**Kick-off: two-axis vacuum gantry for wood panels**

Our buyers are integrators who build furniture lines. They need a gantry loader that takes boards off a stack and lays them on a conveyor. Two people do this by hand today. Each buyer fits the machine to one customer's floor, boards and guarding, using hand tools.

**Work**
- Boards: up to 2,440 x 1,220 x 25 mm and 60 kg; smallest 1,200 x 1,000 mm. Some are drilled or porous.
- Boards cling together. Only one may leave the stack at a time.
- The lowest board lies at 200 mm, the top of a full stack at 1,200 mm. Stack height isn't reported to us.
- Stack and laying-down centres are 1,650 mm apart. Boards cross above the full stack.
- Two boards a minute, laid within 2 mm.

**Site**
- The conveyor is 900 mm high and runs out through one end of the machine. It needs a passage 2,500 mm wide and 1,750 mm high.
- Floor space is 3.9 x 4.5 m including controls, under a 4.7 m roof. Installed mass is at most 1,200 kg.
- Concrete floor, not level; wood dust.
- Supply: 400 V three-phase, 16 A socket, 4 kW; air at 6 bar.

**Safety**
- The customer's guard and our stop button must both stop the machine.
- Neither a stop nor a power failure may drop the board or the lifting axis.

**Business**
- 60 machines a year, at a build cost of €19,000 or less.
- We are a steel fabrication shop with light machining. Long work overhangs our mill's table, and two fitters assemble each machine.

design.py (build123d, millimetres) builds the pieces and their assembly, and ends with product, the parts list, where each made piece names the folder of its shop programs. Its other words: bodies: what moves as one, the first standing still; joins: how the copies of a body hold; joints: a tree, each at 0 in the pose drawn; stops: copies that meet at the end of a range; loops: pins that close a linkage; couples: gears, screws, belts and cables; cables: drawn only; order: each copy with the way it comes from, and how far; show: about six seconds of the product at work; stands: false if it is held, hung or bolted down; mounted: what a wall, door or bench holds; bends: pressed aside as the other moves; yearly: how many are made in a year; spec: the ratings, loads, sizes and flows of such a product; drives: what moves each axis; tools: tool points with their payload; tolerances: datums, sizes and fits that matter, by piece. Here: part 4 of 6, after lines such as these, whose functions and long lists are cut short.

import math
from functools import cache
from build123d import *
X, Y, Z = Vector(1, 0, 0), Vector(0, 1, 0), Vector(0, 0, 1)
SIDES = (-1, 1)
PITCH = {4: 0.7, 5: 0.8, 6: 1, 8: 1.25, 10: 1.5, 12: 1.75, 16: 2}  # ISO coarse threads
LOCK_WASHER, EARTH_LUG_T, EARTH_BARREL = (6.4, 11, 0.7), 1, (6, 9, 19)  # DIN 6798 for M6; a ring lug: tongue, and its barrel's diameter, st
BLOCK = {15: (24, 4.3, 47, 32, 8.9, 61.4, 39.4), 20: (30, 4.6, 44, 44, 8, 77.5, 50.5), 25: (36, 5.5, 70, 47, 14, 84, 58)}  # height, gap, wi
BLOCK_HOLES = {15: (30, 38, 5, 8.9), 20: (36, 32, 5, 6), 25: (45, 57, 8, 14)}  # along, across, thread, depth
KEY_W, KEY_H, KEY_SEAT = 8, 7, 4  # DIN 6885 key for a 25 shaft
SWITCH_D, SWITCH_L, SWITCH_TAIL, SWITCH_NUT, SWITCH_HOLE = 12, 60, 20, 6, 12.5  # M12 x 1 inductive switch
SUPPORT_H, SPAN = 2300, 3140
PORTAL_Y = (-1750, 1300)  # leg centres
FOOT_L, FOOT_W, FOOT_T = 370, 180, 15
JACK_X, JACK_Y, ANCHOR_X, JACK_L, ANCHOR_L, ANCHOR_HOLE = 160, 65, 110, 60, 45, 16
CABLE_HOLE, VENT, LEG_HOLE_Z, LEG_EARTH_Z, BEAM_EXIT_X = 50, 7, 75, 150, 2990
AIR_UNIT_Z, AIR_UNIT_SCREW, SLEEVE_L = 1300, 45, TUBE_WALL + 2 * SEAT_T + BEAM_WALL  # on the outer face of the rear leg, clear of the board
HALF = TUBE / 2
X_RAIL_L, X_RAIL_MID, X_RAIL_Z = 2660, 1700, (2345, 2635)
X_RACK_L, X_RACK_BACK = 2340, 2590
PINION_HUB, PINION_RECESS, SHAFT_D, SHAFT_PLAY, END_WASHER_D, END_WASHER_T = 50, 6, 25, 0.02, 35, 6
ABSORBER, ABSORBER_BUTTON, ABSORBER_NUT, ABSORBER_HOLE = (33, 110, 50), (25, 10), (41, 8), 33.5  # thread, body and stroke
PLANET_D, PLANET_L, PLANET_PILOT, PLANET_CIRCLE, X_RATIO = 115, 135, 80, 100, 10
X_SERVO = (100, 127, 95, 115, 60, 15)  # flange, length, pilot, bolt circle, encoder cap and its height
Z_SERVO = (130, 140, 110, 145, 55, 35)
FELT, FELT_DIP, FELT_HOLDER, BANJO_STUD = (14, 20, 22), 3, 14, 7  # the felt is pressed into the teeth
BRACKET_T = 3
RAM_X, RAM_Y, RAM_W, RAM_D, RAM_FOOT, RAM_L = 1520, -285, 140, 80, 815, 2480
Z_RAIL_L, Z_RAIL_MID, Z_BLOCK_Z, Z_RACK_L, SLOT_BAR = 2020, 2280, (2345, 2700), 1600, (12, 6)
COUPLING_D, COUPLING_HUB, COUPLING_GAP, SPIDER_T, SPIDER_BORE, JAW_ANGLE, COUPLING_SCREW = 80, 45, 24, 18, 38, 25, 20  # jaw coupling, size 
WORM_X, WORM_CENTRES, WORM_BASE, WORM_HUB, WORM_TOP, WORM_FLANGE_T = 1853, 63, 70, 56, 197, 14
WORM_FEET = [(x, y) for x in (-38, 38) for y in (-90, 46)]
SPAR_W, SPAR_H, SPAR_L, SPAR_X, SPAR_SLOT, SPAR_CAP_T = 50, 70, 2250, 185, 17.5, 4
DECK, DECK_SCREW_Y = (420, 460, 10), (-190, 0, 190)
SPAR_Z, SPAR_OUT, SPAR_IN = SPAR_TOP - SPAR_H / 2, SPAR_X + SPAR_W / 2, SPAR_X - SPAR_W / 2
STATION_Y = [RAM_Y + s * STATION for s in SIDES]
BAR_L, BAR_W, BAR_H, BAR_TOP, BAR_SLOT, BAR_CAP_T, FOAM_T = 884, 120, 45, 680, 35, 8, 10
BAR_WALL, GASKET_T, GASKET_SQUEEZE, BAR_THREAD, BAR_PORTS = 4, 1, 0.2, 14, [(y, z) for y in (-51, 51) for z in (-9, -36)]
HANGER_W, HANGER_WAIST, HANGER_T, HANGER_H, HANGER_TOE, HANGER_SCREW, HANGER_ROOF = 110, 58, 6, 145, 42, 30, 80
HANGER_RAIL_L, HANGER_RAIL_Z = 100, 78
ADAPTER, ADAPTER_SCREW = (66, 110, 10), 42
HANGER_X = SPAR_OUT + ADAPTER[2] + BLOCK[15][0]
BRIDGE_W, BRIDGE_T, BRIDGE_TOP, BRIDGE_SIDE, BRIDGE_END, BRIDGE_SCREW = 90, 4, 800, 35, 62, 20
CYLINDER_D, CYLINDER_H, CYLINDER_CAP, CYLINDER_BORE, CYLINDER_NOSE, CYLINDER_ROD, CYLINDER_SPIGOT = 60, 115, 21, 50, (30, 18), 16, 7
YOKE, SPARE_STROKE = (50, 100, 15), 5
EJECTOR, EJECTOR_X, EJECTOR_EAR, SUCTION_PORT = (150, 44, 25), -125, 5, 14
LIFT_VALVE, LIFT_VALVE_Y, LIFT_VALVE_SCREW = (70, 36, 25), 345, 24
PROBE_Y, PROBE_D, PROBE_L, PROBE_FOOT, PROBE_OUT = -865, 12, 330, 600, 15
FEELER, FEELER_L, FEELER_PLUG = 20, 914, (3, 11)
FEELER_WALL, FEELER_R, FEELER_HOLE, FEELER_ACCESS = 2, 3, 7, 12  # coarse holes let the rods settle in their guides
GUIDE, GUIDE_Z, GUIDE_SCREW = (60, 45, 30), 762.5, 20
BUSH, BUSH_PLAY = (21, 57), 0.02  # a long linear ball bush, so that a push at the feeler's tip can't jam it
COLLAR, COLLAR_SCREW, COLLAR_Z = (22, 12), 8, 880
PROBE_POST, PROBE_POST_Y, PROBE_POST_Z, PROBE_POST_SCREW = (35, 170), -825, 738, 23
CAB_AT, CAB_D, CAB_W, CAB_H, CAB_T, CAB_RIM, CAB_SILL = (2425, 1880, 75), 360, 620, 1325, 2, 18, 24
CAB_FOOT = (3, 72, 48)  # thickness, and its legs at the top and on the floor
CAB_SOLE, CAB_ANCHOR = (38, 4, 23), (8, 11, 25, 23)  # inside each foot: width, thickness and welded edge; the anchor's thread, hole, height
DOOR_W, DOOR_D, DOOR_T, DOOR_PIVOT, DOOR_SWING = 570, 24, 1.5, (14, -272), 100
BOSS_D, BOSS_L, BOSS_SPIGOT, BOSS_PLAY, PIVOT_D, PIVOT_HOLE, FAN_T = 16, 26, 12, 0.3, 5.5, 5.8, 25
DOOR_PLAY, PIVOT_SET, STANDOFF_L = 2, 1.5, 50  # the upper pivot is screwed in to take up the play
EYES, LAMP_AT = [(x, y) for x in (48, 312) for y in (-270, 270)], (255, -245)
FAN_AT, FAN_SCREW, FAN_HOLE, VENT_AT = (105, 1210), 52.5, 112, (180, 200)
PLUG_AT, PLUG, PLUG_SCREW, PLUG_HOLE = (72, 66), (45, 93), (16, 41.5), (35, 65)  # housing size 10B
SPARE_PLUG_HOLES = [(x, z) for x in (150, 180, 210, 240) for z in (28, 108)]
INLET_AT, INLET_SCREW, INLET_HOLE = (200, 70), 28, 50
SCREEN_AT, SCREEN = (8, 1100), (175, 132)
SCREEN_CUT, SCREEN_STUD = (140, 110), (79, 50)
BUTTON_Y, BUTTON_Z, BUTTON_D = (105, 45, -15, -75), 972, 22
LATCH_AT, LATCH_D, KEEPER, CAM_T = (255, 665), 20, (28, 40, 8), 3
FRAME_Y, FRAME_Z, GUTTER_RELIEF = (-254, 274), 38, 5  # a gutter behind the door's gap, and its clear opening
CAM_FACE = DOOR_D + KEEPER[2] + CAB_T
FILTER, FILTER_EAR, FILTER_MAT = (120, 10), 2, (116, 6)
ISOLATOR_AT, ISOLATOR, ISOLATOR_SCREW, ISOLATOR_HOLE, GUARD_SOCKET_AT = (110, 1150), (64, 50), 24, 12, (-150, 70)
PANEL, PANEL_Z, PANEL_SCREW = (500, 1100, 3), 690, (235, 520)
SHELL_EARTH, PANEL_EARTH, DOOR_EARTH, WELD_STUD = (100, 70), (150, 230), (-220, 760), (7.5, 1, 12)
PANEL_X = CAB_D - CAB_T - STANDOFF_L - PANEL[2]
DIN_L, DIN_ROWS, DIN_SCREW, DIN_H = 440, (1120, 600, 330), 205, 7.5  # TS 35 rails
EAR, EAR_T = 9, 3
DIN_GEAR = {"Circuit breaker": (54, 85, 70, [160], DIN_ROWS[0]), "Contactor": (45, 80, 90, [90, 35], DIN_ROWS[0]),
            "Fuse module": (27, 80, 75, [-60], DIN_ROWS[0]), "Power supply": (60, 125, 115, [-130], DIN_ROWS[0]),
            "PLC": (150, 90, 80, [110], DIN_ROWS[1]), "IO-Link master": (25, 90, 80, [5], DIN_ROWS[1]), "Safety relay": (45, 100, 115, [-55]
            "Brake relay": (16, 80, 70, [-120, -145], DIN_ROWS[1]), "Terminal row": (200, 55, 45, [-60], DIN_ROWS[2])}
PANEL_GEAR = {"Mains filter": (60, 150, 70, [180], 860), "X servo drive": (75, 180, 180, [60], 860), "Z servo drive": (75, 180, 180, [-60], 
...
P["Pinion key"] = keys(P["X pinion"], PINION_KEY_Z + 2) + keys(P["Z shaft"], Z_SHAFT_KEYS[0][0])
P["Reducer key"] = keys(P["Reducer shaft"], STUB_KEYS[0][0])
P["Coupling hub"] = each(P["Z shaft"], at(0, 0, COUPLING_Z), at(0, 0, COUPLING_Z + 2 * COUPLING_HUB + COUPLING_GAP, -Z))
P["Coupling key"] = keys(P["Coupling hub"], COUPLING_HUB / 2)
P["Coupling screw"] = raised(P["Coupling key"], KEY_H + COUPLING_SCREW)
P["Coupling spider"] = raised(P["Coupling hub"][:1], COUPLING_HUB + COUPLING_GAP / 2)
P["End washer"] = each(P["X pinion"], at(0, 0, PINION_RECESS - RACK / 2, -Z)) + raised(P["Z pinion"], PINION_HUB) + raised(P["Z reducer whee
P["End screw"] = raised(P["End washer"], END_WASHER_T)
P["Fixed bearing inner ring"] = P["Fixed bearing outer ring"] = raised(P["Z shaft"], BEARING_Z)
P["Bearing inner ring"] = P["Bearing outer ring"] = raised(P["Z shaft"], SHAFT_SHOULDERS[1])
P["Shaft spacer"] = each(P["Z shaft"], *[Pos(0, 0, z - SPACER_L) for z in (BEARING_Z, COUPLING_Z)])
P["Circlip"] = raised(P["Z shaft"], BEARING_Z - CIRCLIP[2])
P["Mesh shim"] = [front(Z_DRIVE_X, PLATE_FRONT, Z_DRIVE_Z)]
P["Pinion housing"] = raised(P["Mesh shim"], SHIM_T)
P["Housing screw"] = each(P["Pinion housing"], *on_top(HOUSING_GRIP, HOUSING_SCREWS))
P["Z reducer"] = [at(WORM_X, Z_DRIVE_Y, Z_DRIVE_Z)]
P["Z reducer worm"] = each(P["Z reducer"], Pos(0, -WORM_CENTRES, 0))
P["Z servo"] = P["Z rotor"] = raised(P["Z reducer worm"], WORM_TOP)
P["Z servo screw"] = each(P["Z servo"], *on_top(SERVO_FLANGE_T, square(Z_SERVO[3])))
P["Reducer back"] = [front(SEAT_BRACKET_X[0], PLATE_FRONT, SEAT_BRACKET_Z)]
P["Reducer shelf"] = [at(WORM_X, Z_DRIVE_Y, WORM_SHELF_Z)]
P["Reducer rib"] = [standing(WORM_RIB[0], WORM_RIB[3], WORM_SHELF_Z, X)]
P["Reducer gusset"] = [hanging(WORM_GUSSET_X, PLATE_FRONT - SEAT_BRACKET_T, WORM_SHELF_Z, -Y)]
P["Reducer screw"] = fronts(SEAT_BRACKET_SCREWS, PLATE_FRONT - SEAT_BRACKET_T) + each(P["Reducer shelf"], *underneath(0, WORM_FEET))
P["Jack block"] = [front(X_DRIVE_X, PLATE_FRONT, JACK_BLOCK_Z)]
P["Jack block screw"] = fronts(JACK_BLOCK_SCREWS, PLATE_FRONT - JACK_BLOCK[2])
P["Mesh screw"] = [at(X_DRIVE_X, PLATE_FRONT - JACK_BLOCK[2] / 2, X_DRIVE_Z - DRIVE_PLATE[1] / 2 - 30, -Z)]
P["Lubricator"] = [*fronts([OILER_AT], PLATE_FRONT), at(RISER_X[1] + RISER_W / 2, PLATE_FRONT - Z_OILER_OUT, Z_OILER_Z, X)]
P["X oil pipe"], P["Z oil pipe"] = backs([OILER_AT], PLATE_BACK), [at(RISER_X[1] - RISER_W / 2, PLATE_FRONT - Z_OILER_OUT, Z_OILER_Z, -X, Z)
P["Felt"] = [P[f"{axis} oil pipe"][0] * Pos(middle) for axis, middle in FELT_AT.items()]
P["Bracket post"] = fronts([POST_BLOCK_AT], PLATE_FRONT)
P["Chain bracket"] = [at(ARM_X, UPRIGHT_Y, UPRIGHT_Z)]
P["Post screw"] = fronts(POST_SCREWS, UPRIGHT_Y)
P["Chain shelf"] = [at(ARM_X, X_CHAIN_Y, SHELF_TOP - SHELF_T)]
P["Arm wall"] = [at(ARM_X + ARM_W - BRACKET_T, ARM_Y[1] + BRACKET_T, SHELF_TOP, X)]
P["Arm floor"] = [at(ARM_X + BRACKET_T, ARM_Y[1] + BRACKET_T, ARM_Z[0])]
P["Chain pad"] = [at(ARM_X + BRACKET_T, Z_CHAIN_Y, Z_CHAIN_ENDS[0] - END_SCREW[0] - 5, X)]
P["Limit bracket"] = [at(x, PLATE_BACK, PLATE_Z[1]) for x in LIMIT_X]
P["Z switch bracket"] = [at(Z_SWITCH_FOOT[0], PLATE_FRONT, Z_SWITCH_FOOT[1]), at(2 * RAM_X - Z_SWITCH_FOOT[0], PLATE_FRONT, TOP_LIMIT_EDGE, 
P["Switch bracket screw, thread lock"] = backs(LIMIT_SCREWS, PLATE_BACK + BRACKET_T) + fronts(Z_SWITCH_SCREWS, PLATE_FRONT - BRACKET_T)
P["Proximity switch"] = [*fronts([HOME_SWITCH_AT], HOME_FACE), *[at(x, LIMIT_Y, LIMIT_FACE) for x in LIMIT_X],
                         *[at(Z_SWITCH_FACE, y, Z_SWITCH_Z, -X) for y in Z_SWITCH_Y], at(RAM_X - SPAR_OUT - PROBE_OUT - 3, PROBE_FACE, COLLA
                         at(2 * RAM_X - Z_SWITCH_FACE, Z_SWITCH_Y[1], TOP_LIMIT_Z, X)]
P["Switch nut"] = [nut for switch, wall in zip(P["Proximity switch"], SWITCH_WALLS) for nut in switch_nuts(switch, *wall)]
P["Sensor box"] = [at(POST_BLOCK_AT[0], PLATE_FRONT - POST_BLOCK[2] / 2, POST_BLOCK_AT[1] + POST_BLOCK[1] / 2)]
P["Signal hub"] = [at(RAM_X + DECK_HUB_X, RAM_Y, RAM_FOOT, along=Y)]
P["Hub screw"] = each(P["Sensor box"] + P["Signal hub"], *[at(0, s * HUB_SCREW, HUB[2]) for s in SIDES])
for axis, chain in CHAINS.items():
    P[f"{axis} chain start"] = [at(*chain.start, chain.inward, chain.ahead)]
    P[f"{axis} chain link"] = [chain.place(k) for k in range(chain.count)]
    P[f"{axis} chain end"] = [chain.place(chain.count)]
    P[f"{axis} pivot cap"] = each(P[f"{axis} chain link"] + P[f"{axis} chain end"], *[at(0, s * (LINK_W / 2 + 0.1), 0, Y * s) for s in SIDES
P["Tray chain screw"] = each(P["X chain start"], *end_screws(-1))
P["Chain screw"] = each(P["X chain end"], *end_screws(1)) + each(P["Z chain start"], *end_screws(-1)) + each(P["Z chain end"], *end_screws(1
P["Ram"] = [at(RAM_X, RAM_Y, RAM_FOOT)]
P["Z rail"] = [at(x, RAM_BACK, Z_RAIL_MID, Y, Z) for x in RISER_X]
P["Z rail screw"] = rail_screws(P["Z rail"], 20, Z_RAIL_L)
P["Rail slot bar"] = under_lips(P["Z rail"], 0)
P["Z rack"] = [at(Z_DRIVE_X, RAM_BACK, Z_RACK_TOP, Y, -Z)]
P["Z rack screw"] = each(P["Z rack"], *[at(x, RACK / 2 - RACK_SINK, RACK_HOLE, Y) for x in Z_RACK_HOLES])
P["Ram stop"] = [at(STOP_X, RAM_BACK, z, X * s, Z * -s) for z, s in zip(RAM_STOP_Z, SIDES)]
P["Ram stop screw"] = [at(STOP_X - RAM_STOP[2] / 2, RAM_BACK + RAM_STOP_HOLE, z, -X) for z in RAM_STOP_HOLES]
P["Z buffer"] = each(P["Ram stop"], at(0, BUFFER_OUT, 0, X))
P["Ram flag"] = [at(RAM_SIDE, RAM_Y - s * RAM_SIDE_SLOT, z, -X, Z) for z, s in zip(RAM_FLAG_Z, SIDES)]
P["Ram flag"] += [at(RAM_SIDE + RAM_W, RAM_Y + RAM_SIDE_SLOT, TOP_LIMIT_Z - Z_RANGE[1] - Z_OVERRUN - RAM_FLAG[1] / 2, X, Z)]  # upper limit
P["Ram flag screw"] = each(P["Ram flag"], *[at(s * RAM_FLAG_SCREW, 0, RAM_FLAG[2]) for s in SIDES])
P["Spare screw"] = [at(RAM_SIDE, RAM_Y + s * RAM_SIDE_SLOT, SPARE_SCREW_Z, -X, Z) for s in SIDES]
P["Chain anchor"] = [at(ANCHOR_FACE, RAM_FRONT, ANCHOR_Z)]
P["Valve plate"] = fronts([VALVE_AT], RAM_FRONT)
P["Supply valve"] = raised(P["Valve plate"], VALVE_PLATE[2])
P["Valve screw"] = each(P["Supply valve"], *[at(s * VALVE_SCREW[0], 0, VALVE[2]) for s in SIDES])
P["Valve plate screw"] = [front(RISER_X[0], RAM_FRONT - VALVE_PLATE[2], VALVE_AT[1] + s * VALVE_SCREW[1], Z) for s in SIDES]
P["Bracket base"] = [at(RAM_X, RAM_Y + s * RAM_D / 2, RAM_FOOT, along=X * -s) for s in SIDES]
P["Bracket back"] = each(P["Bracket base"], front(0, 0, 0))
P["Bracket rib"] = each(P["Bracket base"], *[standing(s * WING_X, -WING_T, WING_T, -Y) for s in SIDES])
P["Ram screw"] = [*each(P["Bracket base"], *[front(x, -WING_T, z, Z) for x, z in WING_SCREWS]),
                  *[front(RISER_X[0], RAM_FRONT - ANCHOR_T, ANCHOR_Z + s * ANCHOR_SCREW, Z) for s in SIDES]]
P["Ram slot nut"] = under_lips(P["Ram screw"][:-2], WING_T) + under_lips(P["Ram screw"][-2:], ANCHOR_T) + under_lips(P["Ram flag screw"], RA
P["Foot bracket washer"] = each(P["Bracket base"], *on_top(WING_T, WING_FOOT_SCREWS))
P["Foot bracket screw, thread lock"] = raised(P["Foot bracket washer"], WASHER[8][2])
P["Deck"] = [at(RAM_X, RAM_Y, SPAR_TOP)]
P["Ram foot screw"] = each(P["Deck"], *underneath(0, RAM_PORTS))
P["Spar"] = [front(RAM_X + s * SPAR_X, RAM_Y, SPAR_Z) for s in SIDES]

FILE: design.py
P["Spar cap"] = each(P["Spar"], *[at(0, 0, s * SPAR_L / 2, Z * s) for s in SIDES])
P["Deck screw"] = [at(RAM_X + s * SPAR_X, RAM_Y + y, RAM_FOOT, along=Y) for s in SIDES for y in DECK_SCREW_Y]
P["Deck slot nut"] = under_lips(P["Deck screw"], DECK[2])
FLANKS = [(y, s) for y in STATION_Y for s in SIDES]
P["Block adapter"] = [at(RAM_X + s * SPAR_OUT, y, SPAR_Z, X * s, Z) for y, s in FLANKS]
P["Adapter screw"] = each(P["Block adapter"], *[at(u, v, ADAPTER[2], along=Y) for u, v in grid(SPAR_SLOT, ADAPTER_SCREW)])
P["Hanger block screw"] = each(P["Block adapter"], *underneath(0, block_holes(15)))
P["Hanger block"] = [at(RAM_X + s * HANGER_X, y, SPAR_Z, X * -s, Z) for y, s in FLANKS]
P["Hanger"] = [at(RAM_X + s * HANGER_X, y, BAR_TOP, along=X * -s) for y, s in FLANKS]
P["Hanger rail"] = each(P["Hanger"], at(0, 0, HANGER_RAIL_Z, X, Z))
P["Hanger rail screw"] = rail_screws(P["Hanger rail"], 15, HANGER_RAIL_L)
P["Hanger buffer"] = each(P["Hanger"], *[at(HANGER_X - SPAR_X, s * BAR_SLOT, HANGER_H, -Z) for s in SIDES])
P["Hanger screw"] = each(P["Hanger"], *[at(-HANGER_SCREW, s * BAR_SLOT, HANGER_T) for s in SIDES])
P["Bridge"] = [at(RAM_X, y, BRIDGE_TOP) for y in STATION_Y]
P["Bridge screw"] = each(P["Bridge"], *[at(s * (SPAR_IN - BRIDGE_T), y, SPAR_Z - SPAR_SLOT - BRIDGE_TOP, X * -s) for s in SIDES for y in (-BRIDGE_SCREW, BRIDGE_SCREW)])
P["Cylinder barrel"] = P["Cylinder nose"] = P["Cylinder head"] = P["Cylinder rod"] = [at(RAM_X, y, BRIDGE_TOP, along=X * -s) for y, s in zip(STATION_Y, SIDES)]
P["Cylinder nut"] = each(P["Bridge"], at(0, 0, -BRIDGE_T, -Z))
P["Suction bar"] = P["Yoke"] = [at(RAM_X, y, BAR_TOP) for y in STATION_Y]
P["Yoke screw"] = each(P["Yoke"], *[at(0, s * BAR_SLOT, YOKE[2]) for s in SIDES])
P["Bar gasket"] = each(P["Suction bar"], *[at(s * BAR_L / 2, 0, 0, X * s, Y * s) for s in SIDES])
P["Bar cap"] = raised(P["Bar gasket"], GASKET_T - GASKET_SQUEEZE)
P["Bar cap screw"] = each(P["Bar cap"], *on_top(BAR_CAP_T, BAR_PORTS))
P["Foam pad"] = raised(P["Suction bar"], -BAR_H - FOAM_T)
P["Ejector"] = each(P["Suction bar"], Pos(EJECTOR_X, 0, 0))
P["Ejector seal"] = raised(P["Ejector"], 0.75)
P["Ejector screw"] = each(P["Ejector"], *[at(0, s * BAR_SLOT, EJECTOR_EAR) for s in SIDES])
P["Bar slot nut"] = under_lips(P["Hanger screw"], HANGER_T) + under_lips(P["Yoke screw"], YOKE[2]) + under_lips(P["Ejector screw"], EJECTOR_EAR)
P["Lift valve"] = [at(RAM_X + SPAR_IN, RAM_Y + s * LIFT_VALVE_Y, SPAR_Z + SPAR_SLOT, -X, Y * -s) for s in SIDES]
P["Lift valve screw"] = each(P["Lift valve"], *[at(s * LIFT_VALVE_SCREW, 0, LIFT_VALVE[2]) for s in SIDES])
P["Probe guide"] = [at(RAM_X + s * SPAR_OUT, PROBE_Y, GUIDE_Z, X * s, Y * s) for s in SIDES]
P["Guide screw"] = each(P["Probe guide"], *[at(s * GUIDE_SCREW, SPAR_Z - SPAR_SLOT - GUIDE_Z, GUIDE[2]) for s in SIDES])
P["Guide bush"] = each(P["Probe guide"], at(0, -GUIDE[1] / 2, PROBE_OUT, Y))
P["Probe rod"] = [at(RAM_X + s * (SPAR_OUT + PROBE_OUT), PROBE_Y, PROBE_FOOT, along=X * s) for s in SIDES]

P["Feeler"] = [at(RAM_X, PROBE_Y, PROBE_FOOT - FEELER / 2)]
P["Feeler plug"] = each(P["Feeler"], *[at(s * FEELER_L / 2, 0, 0, X * s) for s in SIDES])
P["Feeler screw"] = each(P["Probe rod"], at(0, 0, -FEELER_WALL, -Z))
P["Collar"] = each(P["Probe rod"], *[Pos(0, 0, z - PROBE_FOOT) for z in (GUIDE_Z + BUSH[1] + (COLLAR[1] - GUIDE[1]) / 2, COLLAR_Z)])
P["Collar screw"] = each(P["Collar"], at(PROBE_D / 2 + COLLAR_SCREW, 0, 0, X))
P["Probe post"] = [at(RAM_X - SPAR_OUT, PROBE_POST_Y, PROBE_POST_Z)]
P["Probe post screw"] = each(P["Probe post"], *[at(-BRACKET_T, PROBE_POST_SCREW, SPAR_Z + s * SPAR_SLOT - PROBE_POST_Z, -X) for s in SIDES])
P["Spar slot nut"] = [*under_lips(P["Adapter screw"], ADAPTER[2]), *under_lips(P["Bridge screw"], BRIDGE_T), *under_lips(P["Lift valve screw"], LIFT_VALVE[2]),
                      *under_lips(P["Guide screw"], GUIDE[2]), *under_lips(P["Probe post screw"], BRACKET_T)]

CAB = Pos(*CAB_AT)
on_door = lambda y, z: CAB * at(0, y, z, -X, -Y)
on_panel = lambda u, z: CAB * at(PANEL_X, 0, 0, -X, -Y) * Pos(u, z, 0)
P["Cabinet shell"] = P["Cabinet floor"] = P["Door"] = [CAB]
P["Cabinet roof"] = [CAB * at(0, 0, CAB_H, -Z)]
P["Cabinet foot"] = [CAB * at(x, y, -CAB_AT[2], along=way) for x, y, way in ((6, 2 - CAB_W / 2, X), (CAB_D - 2, 2 - CAB_W / 2, Y), (CAB_D - 2, CAB_W / 2 - 2, -X), (6, CAB_W / 2 - 2, -Y))]
P["Cabinet sole"] = each(P["Cabinet foot"], Pos(CAB_FOOT[0], CAB_FOOT[0], 0))
P["Cabinet anchor"] = each(P["Cabinet sole"], Pos(CAB_ANCHOR[3], CAB_ANCHOR[3], 0))
P["Pivot jamb"], P["Latch jamb"] = ([CAB * at(CAM_FACE, y, CAB_H / 2, Z * s, Y * s)] for y, s in zip(FRAME_Y, SIDES))
P["Door ledge"] = [CAB * at(CAM_FACE, sum(FRAME_Y) / 2, CAB_H / 2 + s * (CAB_H / 2 - FRAME_Z), Y * -s, Z * s) for s in SIDES]
P["Door seal"] = [CAB * at(DOOR_T, sum(FRAME_Y) / 2, CAB_H / 2, X)]
P["Mounting panel"] = [on_panel(0, PANEL_Z) * Pos(0, 0, -PANEL[2])]
P["Panel boss"] = each(P["Mounting panel"], *on_top(-STANDOFF_L, grid(*PANEL_SCREW))) + [CAB * at(CAB_D - CAB_T, *SHELL_EARTH, -X)]
P["Pivot boss"] = [CAB * at(*DOOR_PIVOT, CAB_T), CAB * at(*DOOR_PIVOT, CAB_H - CAB_T, -Z)]
P["Door pivot"] = [boss * at(0, 0, z, -Z) for boss, z in zip(P["Pivot boss"], (0, PIVOT_SET))]
P["Panel screw"] = raised(P["Panel boss"][:4], STANDOFF_L + PANEL[2])
P["Latch keeper"] = [CAB * at(DOOR_D, CAB_W / 2 - CAB_T - KEEPER[0] / 2, LATCH_AT[1], X)]
P["Latch"] = P["Latch handle"] = P["Latch tongue"] = [on_door(*LATCH_AT)]
P["Latch screw"] = each(P["Latch"], at(0, 0, -CAM_FACE - CAM_T, -Z))
P["Latch nut"] = each(P["Latch"], at(0, 0, -DOOR_T, -Z))
P["Touch panel"] = P["Touch panel glass"] = [on_door(*SCREEN_AT)]
P["Touch panel nut"] = each(P["Touch panel"], *underneath(-DOOR_T, grid(*SCREEN_STUD)))
P["Legend plate"] = [on_door(y, BUTTON_Z) for y in BUTTON_Y[:3]]
P["Red button"], P["Amber button"], P["Green button"] = ([p] for p in raised(P["Legend plate"], 1))
P["Emergency stop"] = [on_door(BUTTON_Y[3], BUTTON_Z)]
P["Button nut"] = each(P["Legend plate"] + P["Emergency stop"], at(0, 0, -DOOR_T, -Z))
P["Eye bolt"] = [CAB * at(x, y, CAB_H, along=Vector(1, -1, 0)) for x, y in EYES]
P["Eye nut"] = [CAB * p for p in underneath(CAB_H - CAB_T, EYES)]
for tier in LAMP_TIERS:
    P[tier] = [CAB * at(*LAMP_AT, CAB_H)]
P["Lamp nut"] = each(P["Lamp base"], at(0, 0, -CAB_T, -Z))
P["Fan guard"] = [CAB * front(FAN_AT[0], -CAB_W / 2, FAN_AT[1])]
P["Fan"] = each(P["Fan guard"], at(0, 0, -CAB_T, -Z))
P["Filter grille"] = P["Filter mat"] = [*raised(P["Fan"], FAN_T), CAB * at(VENT_AT[0], CAB_W / 2, VENT_AT[1], Y)]
P["Fan screw"] = each(P["Fan guard"], *on_top(2, grid(FAN_SCREW, FAN_SCREW)))
P["Plug base"] = P["Plug hood"] = [CAB * front(PLUG_AT[0], -CAB_W / 2, PLUG_AT[1])]
P["Mains inlet"] = [CAB * at(CAB_D, *INLET_AT, X)]
P["Guard socket"] = [CAB * at(CAB_D, *GUARD_SOCKET_AT, X)]
P["Button nut"] += each(P["Guard socket"], at(0, 0, -CAB_T, -Z))
P["Main switch handle"] = [CAB * at(ISOLATOR_AT[0], CAB_W / 2, ISOLATOR_AT[1], Y)]
P["Main switch"] = each(P["Main switch handle"], at(0, 0, -CAB_T, -Z))
# Vent, plug, inlet and the spare holes: the screws, and what they clamp outside the wall
WALL_SCREWS = [(each(P["Filter grille"][1:], *on_top(FILTER_EAR, grid(FAN_SCREW, FAN_SCREW))), FILTER_EAR), (each(P["Plug base"], *on_top(4, grid(*PLUG_SCREW))), 4),
               (each(P["Mains inlet"], *on_top(4, grid(INLET_SCREW, INLET_SCREW))), 4), (each([CAB], *fronts(SPARE_PLUG_HOLES, -CAB_W / 2)), 0)]
P["Cabinet screw"] = [screw for screws, _ in WALL_SCREWS for screw in screws] + each(P["Main switch handle"], *on_top(4, grid(ISOLATOR_SCREW, ISOLATOR_SCREW)))
P["Cabinet nut"] = [nut for screws, grip in [(P["Fan screw"], 2 + FAN_T + FILTER_EAR), *WALL_SCREWS] for nut in each(screws, at(0, 0, -grip - CAB_T, -Z))]
P["DIN rail"] = [on_panel(0, z) for z in DIN_ROWS]
# Shell, panel, gantry frame and door each have an earth point
P["Earth stud"] = [CAB * at(DOOR_T, *DOOR_EARTH, X, -Z)]
P["Earth lock washer"] = [*raised(P["Panel boss"][4:], STANDOFF_L), on_panel(*PANEL_EARTH), at(SPAN, PORTAL_Y[1] + HALF, LEG_EARTH_Z, Y), *raised(P["Earth stud"], WELD_STUD[1])]
P["Earth lug"] = raised(P["Earth lock washer"], LOCK_WASHER[2])
P["Earth screw"] = raised(P["Earth lug"][:3], EARTH_LUG_T)
P["Earth nut"] = each(P["Earth lock washer"][1:2], at(0, 0, -PANEL[2], -Z)) + raised(P["Earth lug"][3:], EARTH_LUG_T)
P["Gear screw"] = raised([on_panel(*spot) for spot in DIN_SCREWS], 1) + raised([on_panel(*spot) for spot in GEAR_SCREWS], EAR_T)
for name, (*_, places, z) in (DIN_GEAR | PANEL_GEAR).items():
    P[name] = [on_panel(u, z) for u in places]


def laid(piece, name):
    return [place * piece for place in P[name]]


# ======== Pieces ========

STEEL, SHEET, INOX, ALU, PROFILE, RUBBER, NYLON = "mild steel S235", "steel DC01", "stainless steel 304", "aluminium 6061-T6", "aluminium 6063-T6", "rubber NBR", "PA6-GF30"
WHITE, GREY, DARK, BLUE, GREEN, ANODISED, ZINC = "#e6e6ea paint", "#d4d4d6 paint", "#2b2926 paint", "#0f62c6 paint", "#2c7654 paint", "aluminium", "zinc steel"
X_GUIDE = f"profile rail and carriage 25, flanged, {X_RAIL_L} long, 26.5 kN"
Z_GUIDE = f"profile rail and carriage 20, standard, {Z_RAIL_L} long, 17.8 kN"
BAR_GUIDE = f"profile rail and carriage 15, flanged, {HANGER_RAIL_L} long, 11.4 kN"
X_RACK_SET = f"helical rack and pinion, module 2, 30 teeth, hardened and ground, {X_RACK_L} long"
Z_RACK_SET = f"helical rack and pinion, module 2, 30 teeth, hardened and ground, {Z_RACK_L} long"
X_MOTOR = "AC servo motor 100 flange, 400 V 1 kW, 3.2 N m, 9.6 N m peak, 3000 rpm, 17-bit absolute encoder"
Z_MOTOR = "AC servo motor 130 flange, 400 V 1.5 kW, 4.8 N m, 14.3 N m peak, 3000 rpm, 17-bit absolute encoder, 24 V spring brake 10 N m"
X_REDUCER = "planetary reducer size 115, 10:1, 120 N m, sealed, shaft 25"
Z_REDUCER = "worm gearbox reducer size 63, 15:1, 140 N m, sealed, hollow shaft 25"
CYLINDER = "double-acting round air cylinder, bore 50, stroke 30, flow-control fittings, 1178 N at 6 bar"
CHAIN = "energy chain 35 x 75, pitch 62.5, bend radius 120"
LATCH = "quarter-turn cabinet latch with handle and key lock"
TOUCH_PANEL = "touch panel 24 V 6 W"
TOWER_LAMP = "tower lamp 24 V 3 W, three tiers"
CONNECTOR = "heavy-duty modular connector size 10B, 8 poles 400 V 16 A, 29 signal poles and earth, keyed, with locking levers and cable clamp"


def made(folder, material, finish):
    return {"folder": folder, "material": material, "finish": finish}


def standard(name, finish="blackened steel"):
    return {"bought": name, "finish": finish}


def unit(name, finish, grams, threads=(), material=STEEL):
    return {"bought": name, "finish": finish, "grams": grams, "material": material, **({"threads": threads} if threads else {})}


def male(d, z0, z1, pitch=0, spots=((0, 0),)):
    return [{"male": True, "d": d, "pitch": pitch or PITCH[d], "from": [x, y, z0], "to": [x, y, z1]} for x, y in spots]


def female(d, z, depth, spots=((0, 0),), pitch=0):
    return [{"male": False, "d": d, "pitch": pitch or PITCH[d], "from": [x, y, z], "to": [x, y, z - depth]} for x, y in spots]


def slot_nut(m):
    return unit(f"T-slot nut for profile, slot 8, M{m}, drop-in, steel", ZINC, 13, female(m, 1.2, 7.6))


def guide_block(name, size, finish, grams):
    return unit(name, finish, grams, female(BLOCK_HOLES[size][2], BLOCK[size][0], BLOCK_HOLES[size][3], block_holes(size)), "bearing steel")


BUTTON_THREAD = male(BUTTON_D, 0, -16, 1.5)
# Every screw on carriage, ram and gripper, the piston rods and the door's pivots are set with medium thread lock.
PIECES = {
    "Foot": made("foot", STEEL, WHITE) | {"threads": female(12, FOOT_T, FOOT_T, grid(JACK_X, JACK_Y))},
    "Column post": made("column_post", STEEL, WHITE),
    "Post cap": made("post_cap", STEEL, WHITE),
    "Column head": made("column_head", STEEL, WHITE),
    "Column tie": made("column_tie", STEEL, WHITE),
    "Portal leg": made("portal_leg", STEEL, WHITE),
    "Portal beam": made("portal_beam", STEEL, WHITE),
    "Main beam": made("main_beam", STEEL, WHITE),
    "Beam cap": made("beam_cap", STEEL, WHITE),
    "Hand-hole cap": made("hand_hole_cap", STEEL, WHITE),
    "Hand-hole cover": made("hand_hole_cover", SHEET, WHITE),
    "Blanking plate": made("blanking_plate", STEEL, WHITE),
    "Seat": made("seat", STEEL, WHITE),
    "Foot gusset": made("foot_gusset", STEEL, WHITE),
    "Column gusset": made("column_gusset", STEEL, WHITE),
    "Portal gusset": made("portal_gusset", STEEL, WHITE),
    "Beam rib": made("beam_rib", STEEL, WHITE),
    "Rail pad": made("rail_pad", STEEL, WHITE),
    "Rack pad": made("rack_pad", STEEL, WHITE),
    "Left stop pad": made("left_stop_pad", STEEL, WHITE),
    "Right stop pad": made("right_stop_pad", STEEL, WHITE),
    "End stop": made("end_stop", STEEL, WHITE),
    "Cladding": made("cladding", SHEET, WHITE),
    "Cladding side": made("cladding_side", SHEET, WHITE),
    "Cladding end": made("cladding_end", SHEET, WHITE),
    "Window": made("window", "acrylic", "#0b1f9c plastic"),
    "Window tape": unit("double-sided acrylic foam tape 12 x 1", "black rubber", 15, material="foam"),
    "Shock absorber": unit("adjustable shock absorber M33 x 1.5, stroke 50, 150 J, with built-in end stop", "blackened steel", 560, male(ABSORBER[0], 0, -ABSORBER[1], 1.5)),
    "Absorber nut": unit("shock absorber nut M33 x 1.5", ZINC, 38, female(ABSORBER[0], ABSORBER_NUT[1], ABSORBER_NUT[1], pitch=1.5)),
    "Limit flag": made("limit_flag", SHEET, WHITE),
    "Home cam": made("home_cam", SHEET, DARK),
    "Chain tray": made("chain_tray", SHEET, WHITE),
    "Jack bolt": standard("ISO4017 M12x60", ZINC),
    "Jack nut": standard("ISO4032 M12", ZINC),
    "Floor anchor": unit("injection anchor 12 x 160 for dynamic loads in concrete, as set", "#6b6b68 paint", 70),
    "Seat bolt": standard("ISO4762 M12x45"),
    "Seat nut": standard("ISO4032 M12", ZINC),
    "Seat dowel": standard("ISO2338 10x30", "ground steel"),
    "Cladding screw": standard("ISO7380 M6x10"),
    "Cover screw": standard("ISO7380 M5x8"),
    "Air unit": unit("air preparation unit G3/8, lockable shut-off valve, filter and regulator, 10 bar", "light grey plastic", 750, material=ALU),
    "Air unit screw": standard("ISO7380 M6x10"),
    "Tube grommet": unit("edge grommet for a 50 hole in a 6 wall", "black rubber", 8, material=RUBBER),
    "Seat sleeve": unit(f"rubber sleeve 51 x 45, {SLEEVE_L} long", "black rubber", 20, material=RUBBER),
    "Beam grommet": unit("edge grommet for a 50 hole in an 8 wall", "black rubber", 9, material=RUBBER),
    "X rail": unit(X_GUIDE, GREEN, 8540, material="bearing steel"),
    "X rail screw": standard("ISO4762 M6x20"),
    "X block": guide_block(X_GUIDE, 25, "dark grey plastic", 590),
    "X rack": unit(X_RACK_SET, "blackened steel", 9400, material="steel C45"),
    "X rack screw": standard("ISO4762 M6x25"),
    "Stop washer": standard("ISO7089 M10", ZINC),
    "Stop screw": standard("ISO4762 M10x25"),
    "Beam screw": standard("ISO7380 M6x10"),
    "Carriage plate": made("carriage_plate", ALU, ANODISED),
    "Riser": made("riser", ALU, ANODISED),
    "Stop bar": made("stop_bar", STEEL, ZINC),
    "Pinion housing": made("pinion_housing", ALU, ANODISED),
    "Mesh shim": made("mesh_shim", "galvanised steel DX51D", ZINC),
    "Drive plate": made("drive_plate", ALU, ANODISED),
    "Jack block": made("jack_block", STEEL, ZINC),
    "Z shaft": made("z_shaft", "steel C45", "blackened steel"),
    "Reducer shaft": made("reducer_shaft", "steel C45", "blackened steel"),
    "End washer": made("end_washer", STEEL, ZINC),
    "Reducer back": made("reducer_back", STEEL, WHITE),
    "Reducer shelf": made("reducer_shelf", STEEL, WHITE),
    "Reducer rib": made("reducer_rib", STEEL, WHITE),
    "Reducer gusset": made("reducer_gusset", STEEL, WHITE),
    "Chain shelf": made("chain_shelf", STEEL, WHITE),
    "Chain pad": made("chain_pad", STEEL, WHITE),
    "Bracket post": made("bracket_post", ALU, ANODISED),
    "Chain bracket": made("chain_bracket", SHEET, WHITE),
    "Arm wall": made("arm_wall", SHEET, WHITE),
    "Arm floor": made("arm_floor", SHEET, WHITE),
    "Limit bracket": made("limit_bracket", SHEET, WHITE),
    "Z switch bracket": made("z_switch_bracket", SHEET, WHITE),
    "X block screw": standard("ISO4762 M8x20"),
    "Riser screw": standard("ISO4762 M8x25"),
    "Riser dowel": standard("ISO2338 8x24", "ground steel"),
    "Diamond pin": unit("diamond locating pin 8 x 24, hardened and ground, shank p6", "ground steel", 8),
    "Z block": guide_block(Z_GUIDE, 20, GREEN, 300),
    "Z block screw": standard("ISO4762 M5x40"),
    "Stop bar screw": standard("ISO4762 M8x25"),
    "Housing screw": standard("ISO4762 M8x40"),
    "Z buffer": unit("cellular polyurethane stop buffer 50 x 60, 230 J, stud M8", "black rubber", 110, male(8, 0, -20), "TPU"),
    "Drive washer": standard("ISO7089 M8", ZINC),
    "Drive screw": standard("ISO4762 M8x35"),
    "Planetary screw": standard("ISO4762 M8x20"),
    "X reducer": unit(X_REDUCER, ANODISED, 3900, female(8, 0, -16, PLANET_SCREWS) + female(8, PLANET_L, 16, square(X_SERVO[3])), ALU),
    "X reducer output": unit(X_REDUCER, "ground steel", 1550, female(6, X_PINION_Z + SHAFT_END, -16)),
    "X reducer input": unit(X_REDUCER, "ground steel", 500),
    "X servo": unit(X_MOTOR, "black paint", 3100, material=ALU),
    "X rotor": unit(X_MOTOR, "ground steel", 1300),
    "X servo screw": standard("ISO4762 M8x25"),
    "X pinion": unit(X_RACK_SET, "ground steel", 790, material="case-hardening steel 16MnCr5"),
    "Z pinion": unit(Z_RACK_SET, "ground steel", 790, material="case-hardening steel 16MnCr5"),
    "Pinion key": unit("parallel key DIN 6885 A 8 x 7 x 50", "ground steel", 21),
    "Coupling key": unit("parallel key DIN 6885 A 8 x 7 x 40", "ground steel", 17),

    "Coupling hub": unit("jaw coupling hub size 38, steel, bore 25 with keyway", "blackened steel", 1750,
                         [{"male": False, "d": 8, "pitch": PITCH[8], "from": [COUPLING_D / 2, 0, COUPLING_HUB / 2], "to": [SHAFT_D / 2 + KEY_H - KEY_SEAT, 0, COUPLING_HUB / 2]}]),
    "Coupling spider": unit("spider for jaw coupling size 38, 98 Shore A, 325 N m", "red plastic", 42, material="TPU"),
    "Coupling screw": standard("ISO4026 M8x20"),
    "Shaft spacer": unit("hardened inner ring IR 25 x 30 x 17", "ground steel", 28, material="bearing steel"),
    "Circlip": unit("bore circlip DIN 472 52 x 2, groove 55 x 2.15", "blackened steel", 9, material="spring steel") | {"flexible": True},
    "Fixed bearing inner ring": standard("BEARING 6205", "ground steel"),
    "Fixed bearing outer ring": standard("BEARING 6205", "ground steel"),
    "Reducer key": unit("parallel key DIN 6885 A 8 x 7 x 70", "ground steel", 30),
    "End screw": standard("ISO10642 M6x20"),
    "Bearing inner ring": standard("BEARING 6005", "ground steel"),
    "Bearing outer ring": standard("BEARING 6005", "ground steel"),
    "Z reducer": unit(Z_REDUCER, "#b9bcc4 paint", 3400, female(8, -WORM_BASE, -16, WORM_FEET) + female(8, WORM_TOP, WORM_FLANGE_T, [(x, y - WORM_CENTRES) for x, y in square(Z_SERVO[3])]), ALU),
    "Z reducer wheel": unit(Z_REDUCER, "blackened steel", 1900),
    "Z reducer worm": unit(Z_REDUCER, "ground steel", 1100),
    "Z servo": unit(Z_MOTOR, "black paint", 5400, material=ALU),
    "Z rotor": unit(Z_MOTOR, "ground steel", 2100),
    "Z servo screw": standard("ISO4762 M8x35"),
    "Reducer screw": standard("ISO4762 M8x25"),
    "Jack block screw": standard("ISO4762 M6x35"),
    "Mesh screw": standard("ISO4026 M8x30"),
    "Lubricator": unit("single-point lubricator 60 ml, M10", "white plastic", 110, male(10, 0, -12), "PA6"),
    "X oil pipe": unit("felt holder on a 6 mm oil pipe 145 long, with banjo bolt M10", "brass", 85, male(10, 0, -BANJO_STUD), "brass C360"),
    "Z oil pipe": unit("felt holder on a 6 mm oil pipe 75 long, with banjo bolt M10", "brass", 80, male(10, 0, -BANJO_STUD), "brass C360"),
    "Felt": unit("lubricating felt 14 x 20 x 22", "#d9d2bf plastic", 2, material="felt"),
    "Post screw": standard("ISO4762 M6x80"),
    "Switch bracket screw, thread lock": standard("ISO7380 M6x16"),
    "Proximity switch": unit("inductive proximity switch M12 x 1, 4 mm, 24 V PNP", "nickel", 30, male(SWITCH_D, 0, SWITCH_L, 1), "brass C360"),
    "Switch nut": standard("ISO4035 M12x1", ZINC),
    "Sensor box": unit("passive sensor distribution box, 7 ports M12 and a 12-pole trunk socket, 24 V 4 A", "black plastic", 150, material="PA6"),
    "Signal hub": unit("IO-Link sensor and valve hub, 8 ports M12, 24 V 4 A", "black plastic", 150, material="PA6"),
    "Hub screw": standard("ISO4762 M5x35"),
    "X chain start": unit(CHAIN, "black plastic", 70, material=NYLON),
    "X chain link": unit(CHAIN, "black plastic", 85, material=NYLON),
    "X chain end": unit(CHAIN, "black plastic", 70, material=NYLON),
    "X pivot cap": unit(CHAIN, "#f0c24a plastic", 1, material=NYLON),
    "Z chain start": unit(CHAIN, "black plastic", 70, material=NYLON),
    "Z chain link": unit(CHAIN, "black plastic", 85, material=NYLON),
    "Z chain end": unit(CHAIN, "black plastic", 70, material=NYLON),
    "Z pivot cap": unit(CHAIN, "#f0c24a plastic", 1, material=NYLON),
    "Tray chain screw": standard("ISO7380 M6x16"),
    "Chain screw": standard("ISO7380 M6x12"),
    "Ram": made("ram", PROFILE, ANODISED),
    "Rail slot bar": made("rail_slot_bar", INOX, "stainless steel"),
    "Ram stop": made("ram_stop", STEEL, ZINC),
    "Ram flag": made("ram_flag", STEEL, WHITE),
    "Chain anchor": made("chain_anchor", STEEL, DARK),
    "Valve plate": made("valve_plate", STEEL, WHITE),
    "Bracket base": made("bracket_base", STEEL, BLUE),
    "Bracket back": made("bracket_back", STEEL, BLUE),
    "Bracket rib": made("bracket_rib", STEEL, BLUE),
    "Z rail": unit(Z_GUIDE, "ground steel", 4470, material="bearing steel"),
    "Z rail screw": standard("ISO4762 M5x20"),
    "Z rack": unit(Z_RACK_SET, "blackened steel", 6400, material="steel C45"),
    "Z rack screw": standard("ISO4762 M6x30"),
    "Ram stop screw": standard("ISO4762 M8x35"),
    "Ram foot screw": standard("ISO4762 M8x35"),
    "Spare screw": standard("ISO7380 M6x10"),
    "Ram flag screw": standard("ISO7380 M6x14"),
    "Valve plate screw": standard("ISO7380 M6x16"),
    "Ram screw": standard("ISO7380 M6x16"),
    "Ram slot nut": slot_nut(6),
    "Supply valve": unit("bistable solenoid shut-off valve 3/2, G1/4, 24 V 3 W, with pressure switch and push-in fittings", "#55555a paint", 320, material=ALU),
    "Valve screw": standard("ISO4762 M4x40"),
    "Foot bracket washer": standard("ISO7089 M8", ZINC),
    "Foot bracket screw, thread lock": standard("ISO4762 M8x16"),
    "Deck": made("deck", ALU, ANODISED),
    "Spar": made("spar", PROFILE, ANODISED),
    "Block adapter": made("block_adapter", ALU, ANODISED),
    "Hanger": made("hanger", STEEL, WHITE),
    "Bridge": made("bridge", STEEL, BLUE),
    "Yoke": made("yoke", STEEL, ZINC),
    "Suction bar": made("suction_bar", PROFILE, ANODISED),
    "Bar cap": made("bar_cap", ALU, "#0c3f92 paint"),
    "Bar gasket": made("bar_gasket", RUBBER, "black rubber"),
    "Foam pad": made("foam_pad", "foam", "black foam"),
    "Probe guide": made("probe_guide", ALU, ANODISED),
    "Probe rod": made("probe_rod", "hardened shaft steel", "ground steel"),
    "Feeler": made("feeler", PROFILE, "#6b6b68 paint"),
    "Probe post": made("probe_post", SHEET, WHITE),
    "Spar cap": unit("end cap for profile 50 x 70", "black plastic", 18, material="PA6"),
    "Deck screw": standard("ISO4762 M8x20"),
    "Deck slot nut": slot_nut(8),
    "Adapter screw": standard("ISO4762 M6x20"),
    "Hanger block screw": standard("ISO10642 M5x16"),
    "Hanger block": guide_block(BAR_GUIDE, 15, "#1d5f7a paint", 170),
    "Hanger rail": unit(BAR_GUIDE, "ground steel", 145, material="bearing steel"),
    "Hanger rail screw": standard("ISO4762 M4x14"),
    "Hanger buffer": unit("polyurethane stop buffer 20 x 20, stud M6", "#a9d79a plastic", 10, male(6, 0, -HANGER_T), "TPU"),
    "Hanger screw": standard("ISO4762 M6x16"),
    "Bridge screw": standard("ISO7380 M6x14"),
    "Cylinder barrel": unit(CYLINDER, ANODISED, 110, female(CYLINDER_BORE, CYLINDER_CAP, -CYLINDER_SPIGOT, pitch=1.5) + female(CYLINDER_BORE, CYLINDER_H - CYLINDER_CAP, CYLINDER_SPIGOT, pitch=1.5), ALU),
    "Cylinder nose": unit(CYLINDER, "black paint", 170, male(CYLINDER_NOSE[0], 0, -CYLINDER_NOSE[1], 1.5) + male(CYLINDER_BORE, CYLINDER_CAP, CYLINDER_CAP + CYLINDER_SPIGOT, 1.5), ALU),
    "Cylinder head": unit(CYLINDER, "black paint", 160, male(CYLINDER_BORE, CYLINDER_H - CYLINDER_CAP, CYLINDER_H - CYLINDER_CAP - CYLINDER_SPIGOT, 1.5), ALU),
    "Cylinder rod": unit(CYLINDER, "chrome", 350, male(12, ROD_SHOULDER, ROD_SHOULDER - YOKE[2] + 0.5)),
    "Cylinder nut": unit("cylinder nose nut M30 x 1.5", ZINC, 45, female(CYLINDER_NOSE[0], 8, 8, pitch=1.5)),
    "Yoke screw": standard("ISO4762 M6x25"),
    "Bar cap screw": standard("ISO10642 M5x20"),
    "Ejector": unit("multi-stage vacuum ejector 6 bar, 350 l/min, with check valve, normally open supply valve, blow-off valve 24 V 2 W and vacuum switch", "#77777a paint", 420, material=ALU),
    "Ejector seal": standard("ORING 18x2", "black rubber"),
    "Ejector screw": standard("ISO4762 M6x16"),
    "Bar slot nut": slot_nut(6),
    "Lift valve": unit("pneumatic solenoid valve 5/2 with through port and push-in fittings, 24 V 3 W", "#2c2c2e paint", 220, material=ALU),
    "Lift valve screw": standard("ISO4762 M6x35"),
    "Guide screw": standard("ISO4762 M6x40"),
    "Guide bush": unit("linear ball bush 12 x 21 x 57, long, 657 N", "ground steel", 80, material="bearing steel"),
    "Feeler plug": unit("tube end plug or cap, plug for tube 20 x 20 x 1-2", "black plastic", 1.8, material="HDPE"),
    "Feeler screw": standard("ISO4762 M6x12"),
    "Collar": unit("shaft collar DIN 705 A 12", "blackened steel", 24, [{"male": False, "d": 6, "pitch": PITCH[6], "from": [COLLAR[0] / 2, 0, 0], "to": [PROBE_D / 2, 0, 0]}]),
    "Collar screw": standard("ISO4026 M6x8"),
    "Probe post screw": standard("ISO7380 M6x14"),
    "Spar slot nut": slot_nut(6),
    "Cabinet shell": made("cabinet_shell", SHEET, GREY),
    "Cabinet floor": made("cabinet_floor", SHEET, GREY),
    "Cabinet roof": made("cabinet_roof", SHEET, GREY),
    "Cabinet foot": made("cabinet_foot", SHEET, GREY),
    "Cabinet sole": made("cabinet_sole", STEEL, GREY),
    "Pivot jamb": made("pivot_jamb", SHEET, GREY),
    "Latch jamb": made("latch_jamb", SHEET, GREY),
    "Door ledge": made("door_ledge", SHEET, GREY),
    "Door": made("door", SHEET, GREY),
    "Panel boss": made("panel_boss", STEEL, GREY),
    "Pivot boss": made("pivot_boss", STEEL, GREY),
    "Latch keeper": made("latch_keeper", STEEL, GREY),
    "Mounting panel": made("mounting_panel", "galvanised steel DX51D", ZINC),
    "Door pivot": unit("socket set screw with dog point M8 x 30, ISO 4028, steel 45H", "blackened steel", 9, male(8, 0, -BOSS_L)),
    "Door seal": unit("self-adhesive EPDM sponge strip 8 x 6", "black foam", 30, material="foam"),
    "Cabinet anchor": unit("injection anchor 8 x 110 for concrete, as set", "#6b6b68 paint", 18),
    "Panel screw": standard("ISO7380 M6x12"),
    "Latch": unit(LATCH, "black plastic", 60, male(LATCH_D, 0, -16, 1.5), "zinc"),
    "Latch handle": unit(LATCH, "black plastic", 45, female(5, 0.2 - CAM_FACE - CAM_T, -11.8), "zinc"),
    "Latch tongue": unit("latch cam 45 long, square hole 8", ZINC, 20),
    "Latch screw": standard("ISO7380 M5x8"),
    "Latch nut": unit("latch nut M20 x 1.5", ZINC, 12, female(LATCH_D, 5, 5, pitch=1.5)),
    "Touch panel": unit(TOUCH_PANEL, "black plastic", 520, male(4, 0, -10, spots=grid(*SCREEN_STUD)), "ABS"),
    "Touch panel glass": unit(TOUCH_PANEL, "#aab0b8 plastic", 50, material="glass"),
    "Touch panel nut": standard("ISO4032 M4", ZINC),
    "Legend plate": unit("legend holder for a 22 mm button", "black plastic", 2, material="ABS"),
    "Red button": unit("push button 22 mm, 1 NO, lit 24 V, red", "#b5231c plastic", 45, BUTTON_THREAD, "PA6"),
    "Amber button": unit("push button 22 mm, 1 NO, lit 24 V, amber", "#d98a3a plastic", 45, BUTTON_THREAD, "PA6"),
    "Green button": unit("push button 22 mm, 1 NO, lit 24 V, green", "#1f8a62 plastic", 45, BUTTON_THREAD, "PA6"),
    "Emergency stop": unit("emergency stop mushroom button 22 mm, 2 NC, 24 V", "#a01812 plastic", 70, BUTTON_THREAD, "PA6"),
    "Button nut": unit("button nut M22 x 1.5", "black plastic", 3, female(BUTTON_D, 6, 6, pitch=1.5), "PA6"),
    "Eye bolt": unit("eye bolt DIN580 M10, 230 kg, steel C15E, zinc-plated", ZINC, 110, male(10, 0, -17)),
    "Eye nut": standard("ISO4032 M10", ZINC),
    "Lamp base": unit(TOWER_LAMP, "white plastic", 160, male(16, 0, -22), "PC"),
    "Green lamp": unit(TOWER_LAMP, "#1d9a72 plastic", 45, material="PC"),
    "Red lamp": unit(TOWER_LAMP, "#d8452c plastic", 45, material="PC"),
    "Amber lamp": unit(TOWER_LAMP, "#f0a040 plastic", 45, material="PC"),
    "Lamp nut": standard("ISO4032 M16", ZINC),
    "Fan guard": unit("wire fan guard 120", "chrome", 35),
    "Fan": unit("cabinet fan 120 x 120 x 25, 24 V 4 W", "black plastic", 170, material="PBT-GF30"),
    "Fan screw": standard("ISO7380 M4x40"),
    "Filter grille": unit("filter grille for a 120 fan", "black plastic", 45, material="ABS"),
    "Filter mat": unit("air filter mat G3, open-cell, 116 x 6", "black foam", 2, material="foam"),
    "Guard socket": unit("panel socket M12, 8-pole, 24 V, in a 22 mm mount", "nickel", 35, BUTTON_THREAD, "brass C360"),
    "Plug base": unit(CONNECTOR, "#6a6a68 paint", 190, material=ALU),
    "Plug hood": unit(CONNECTOR, "#6a6a68 paint", 260, material=ALU),
    "Mains inlet": unit("CEE panel inlet 400 V 16 A, 3P+N+PE", "red plastic", 150, material="PA6"),
    "Cabinet screw": standard("ISO7380 M4x12"),
    "Cabinet nut": standard("ISO4032 M4", ZINC),
    "DIN rail": unit("DIN rail TS 35 x 7.5, 440 long", ZINC, 150),
    "Gear screw": standard("ISO7380 M5x8"),
    "Earth screw": standard("ISO7380 M6x10"),
    "Earth stud": unit("weld stud M6 x 12, ISO 13918 PT, steel 4.8, copper plated", "copper", 2.3, male(6, WELD_STUD[1], WELD_STUD[2])),
    "Earth nut": standard("ISO4032 M6", ZINC),
    "Earth lock washer": unit("serrated lock washer DIN 6798 A 6.4", ZINC, 0.3),
    "Earth lug": unit("ring cable lug M6, 6 mm2, tinned copper", ZINC, 2, material="copper"),
    "Main switch": unit("main switch 3-pole 400 V 25 A, for panel mounting", "light grey plastic", 200, female(4, 0, -10, grid(ISOLATOR_SCREW, ISOLATOR_SCREW)), "PA6"),
    "Main switch handle": unit("rotary handle for a main switch, takes three padlocks", "#b5231c plastic", 70, material="PA6"),
    "Circuit breaker": unit("circuit breaker 3-pole C16 400 V", "light grey plastic", 350, material="PA6"),
    "Contactor": unit("safety contactor 3-pole 400 V 18 A, coil 24 V, with mirror contact", "dark grey plastic", 500, material="PA6"),
    "Fuse module": unit("electronic fuse module 24 V, 4 channels of 4 A", "light grey plastic", 120, material="PA6"),
    "Power supply": unit("DIN rail power supply 400 V to 24 V 10 A 240 W", "#9fc4dc plastic", 1000, material="PA6"),
    "PLC": unit("PLC with motion bus, 24 V, 24 inputs and 16 outputs", "dark grey plastic", 550, material="PA6"),
    "IO-Link master": unit("IO-Link master for DIN rail, 4 ports, 24 V", "dark grey plastic", 120, material="PA6"),
    "Safety relay": unit("safety relay for stop button and guard, two channels each, with delayed contacts and feedback input, 24 V", "yellow plastic", 350, material="PA6"),
    "Brake relay": unit("brake relay 24 V 6 A, force-guided contacts, with diode", "light grey plastic", 60, material="PA6"),
    "Terminal row": unit("row of DIN rail terminals 4 mm2 with earth terminals", "#8a8a8a plastic", 400, material="PA6"),
    "Mains filter": unit("mains filter 400 V 16 A", ZINC, 900, material=ALU),
    "X servo drive": unit("servo drive 400 V 1 kW, 3.5 A, 10 A peak, with safe torque off and limit inputs", "white plastic", 2000, material=ALU),
    "Z servo drive": unit("servo drive 400 V 1.5 kW, 5.4 A, 16 A peak, with safe torque off, limit inputs and brake output", "white plastic", 2200, material=ALU),
    "Braking resistor": unit("braking resistor 100 ohm 300 W", ANODISED, 450, material=ALU),
}

# ======== Bodies and joins ========

def of(piece, *numbers):
    """The names of a piece's copies: those numbered, or all."""
    return [f"{piece}-{k}" for k in numbers or range(1, len(P[piece]) + 1)]


def all_of(*pieces):
    return [copy for piece in pieces for copy in of(piece)]


def where(copy):
    piece, _, number = copy.rpartition("-")
    return P[piece][int(number) - 1]


def station(k, *pieces):
    """The copies at the near (0) or the far (1) end of the gripper."""
    return [copy for copy in all_of(*pieces) if (where(copy).position.Y > RAM_Y) == k]


def joined(how, copies, *hosts):
    """Joins each copy to each host; a host that is a list goes with the copies in equal shares."""
    return [[copy, host if isinstance(host, str) else host[i * len(host) // len(copies)], how] for host in hosts for i, copy in enumerate(copies)]


BAR_PIECES = ("Suction bar", "Yoke", "Yoke screw", "Bar gasket", "Bar cap", "Bar cap screw", "Foam pad", "Ejector", "Ejector seal", "Ejector screw", "Bar slot nut",
              "Hanger", "Hanger rail", "Hanger rail screw", "Hanger buffer", "Hanger screw", "Cylinder rod")
BARS = ("near bar", "far bar")
BODIES = {
    "frame": of("Main beam"),
    "carriage": [*all_of("X block", "Carriage plate", "X block screw", "Riser", "Riser screw", "Riser dowel", "Diamond pin", "Z block", "Z block screw", "Stop bar", "Stop bar screw",
                         "Pinion housing", "Mesh shim", "Housing screw", "Fixed bearing outer ring", "Circlip", "Sensor box", "Arm floor",
                         "Drive plate", "Drive washer", "Drive screw", "Planetary screw", "X reducer", "X servo", "X servo screw", "Bearing outer ring", "Z reducer", "Z servo",
                         "Z servo screw", "Reducer back", "Reducer shelf", "Reducer rib", "Reducer gusset", "Reducer screw", "Jack block", "Jack block screw", "Mesh screw",
                         "Lubricator", "X oil pipe", "Z oil pipe", "Felt", "Bracket post", "Chain bracket", "Post screw", "Chain shelf", "Arm wall", "Chain pad", "Limit bracket", "Z switch bracket",
                         "Switch bracket screw, thread lock", "Z chain start"),
                 *of("Proximity switch", 1, 2, 3, 4, 5, 7), *of("Switch nut")[:10], *of("Switch nut", 13, 14), *of("Hub screw", 1, 2), *of("Chain screw")[:4]],
    "x pinion": ["X reducer output-1", "X pinion-1", "Pinion key-1", "End washer-1", "End screw-1"],
    "x rotor": ["X rotor-1", "X reducer input-1"],
    "z pinion": [*all_of("Z shaft", "Z pinion", "Reducer shaft", "Reducer key", "Z reducer wheel", "Bearing inner ring", "Fixed bearing inner ring", "Shaft spacer", "Coupling hub", "Coupling key",
                         "Coupling screw", "Coupling spider"), "Pinion key-2", *of("End washer", 2, 3), *of("End screw", 2, 3)],
    "z rotor": ["Z rotor-1", "Z reducer worm-1"],
    "ram": [*all_of("Ram", "Z rail", "Z rail screw", "Rail slot bar", "Z rack", "Z rack screw", "Ram stop", "Ram stop screw", "Z buffer", "Ram foot screw", "Spare screw", "Ram flag",
                    "Ram flag screw", "Chain anchor", "Valve plate", "Supply valve", "Valve screw", "Valve plate screw", "Bracket base", "Bracket back", "Bracket rib", "Ram screw", "Ram slot nut",
                    "Foot bracket washer", "Foot bracket screw, thread lock", "Deck", "Spar", "Spar cap", "Deck screw", "Deck slot nut", "Block adapter", "Adapter screw", "Hanger block screw", "Hanger block",
                    "Bridge", "Bridge screw", "Cylinder barrel", "Cylinder nose", "Cylinder head", "Cylinder nut", "Lift valve", "Lift valve screw", "Probe guide", "Guide screw",
                    "Guide bush", "Probe post", "Probe post screw", "Spar slot nut"),
            "Proximity switch-6", *of("Switch nut", 11, 12), "Signal hub-1", *of("Hub screw", 3, 4), *of("Chain screw", 5, 6)],
    **{bar: station(k, *BAR_PIECES) for k, bar in enumerate(BARS)},
    "feeler": all_of("Feeler", "Feeler plug", "Feeler screw", "Probe rod", "Collar", "Collar screw"),
    "door": [*all_of("Door", "Door seal", "Earth stud", "Latch", "Latch nut", "Touch panel", "Touch panel glass", "Touch panel nut", "Legend plate", "Red button", "Amber button", "Green button", "Emergency stop"),
             *of("Button nut")[:4], "Earth lock washer-4", "Earth lug-4", "Earth nut-2"],
    "latch": all_of("Latch handle", "Latch tongue", "Latch screw"),
}
for axis, chain in CHAINS.items():
    for k, link in enumerate(all_of(f"{axis} chain link", f"{axis} chain end")):
        BODIES.setdefault(chain.body(k), []).extend([link, *of(f"{axis} pivot cap", 2 * k + 1, 2 * k + 2)])

POSTS, LEGS, FEET, SEATS = of("Column post"), of("Portal leg"), of("Foot"), of("Seat")
JOINS = [
    # MIG fillet welds on tube and plate, TIG on sheet; caps and outer corners are ground flush
    *joined("weld", POSTS + LEGS, FEET), *joined("weld", of("Foot gusset")[:4], POSTS, FEET[:2]), *joined("weld", of("Foot gusset")[4:], LEGS, FEET[2:]),
    *joined("weld", of("Post cap"), POSTS), *joined("weld", all_of("Column head", "Column tie"), *POSTS), *joined("weld", of("Column gusset"), "Column head-1", SEATS[0]),
    *joined("weld", [*LEGS, SEATS[1], "Beam cap-1", "Hand-hole cap-1"], "Portal beam-1"), *joined("weld", of("Portal gusset"), "Portal beam-1", SEATS[1]), [SEATS[0], "Column head-1", "weld"],
    *joined("weld", [*SEATS[2:], "Beam cap-2", "Hand-hole cap-2", *all_of("Rail pad", "Rack pad", "Left stop pad", "Right stop pad")], "Main beam-1"), *joined("weld", of("Beam rib"), "Main beam-1", SEATS[2:]),
    *joined("weld", all_of("Reducer back", "Reducer rib", "Reducer gusset"), "Reducer shelf-1"), ["Reducer gusset-1", "Reducer back-1", "weld"],
    *joined("weld", all_of("Chain shelf", "Arm wall", "Arm floor", "Chain pad"), "Chain bracket-1"), *joined("weld", all_of("Chain shelf", "Arm floor"), "Arm wall-1"),
    *joined("weld", all_of("Cabinet floor", "Cabinet roof", "Pivot jamb", "Latch jamb", "Latch keeper", "Panel boss"), "Cabinet shell-1"),
    *joined("weld", of("Door ledge"), all_of("Cabinet floor", "Cabinet roof")), *joined("weld", of("Cabinet sole"), of("Cabinet foot")), ["Earth stud-1", "Door-1", "weld"],
    *joined("weld", [*of("Cabinet foot"), "Pivot boss-1"], "Cabinet floor-1"), ["Pivot boss-2", "Cabinet roof-1", "weld"],
    *joined("weld", all_of("Cladding side", "Cladding end"), "Cladding-1"),
    *joined("weld", of("Bracket back"), of("Bracket base")), *joined("weld", of("Bracket rib"), of("Bracket base"), of("Bracket back")),
    # The anchors are bonded into the concrete; their nuts clamp the feet and mortar fills the holes
    *joined("glue", of("Floor anchor"), FEET), *joined("glue", of("Cabinet anchor"), of("Cabinet sole")),
    # Foam tape on the window, adhesive backing on the suction pads and the door's seal, polyurethane adhesive on felts, retaining compound on the ball bushes
    *joined("glue", of("Window tape"), "Window-1", "Cladding-1"), ["Touch panel glass-1", "Touch panel-1", "glue"], *joined("glue", of("Foam pad"), of("Suction bar")),
    ["Door seal-1", "Door-1", "glue"], *joined("glue", of("Felt"), all_of("X oil pipe", "Z oil pipe")), *joined("glue", of("Guide bush"), of("Probe guide")),
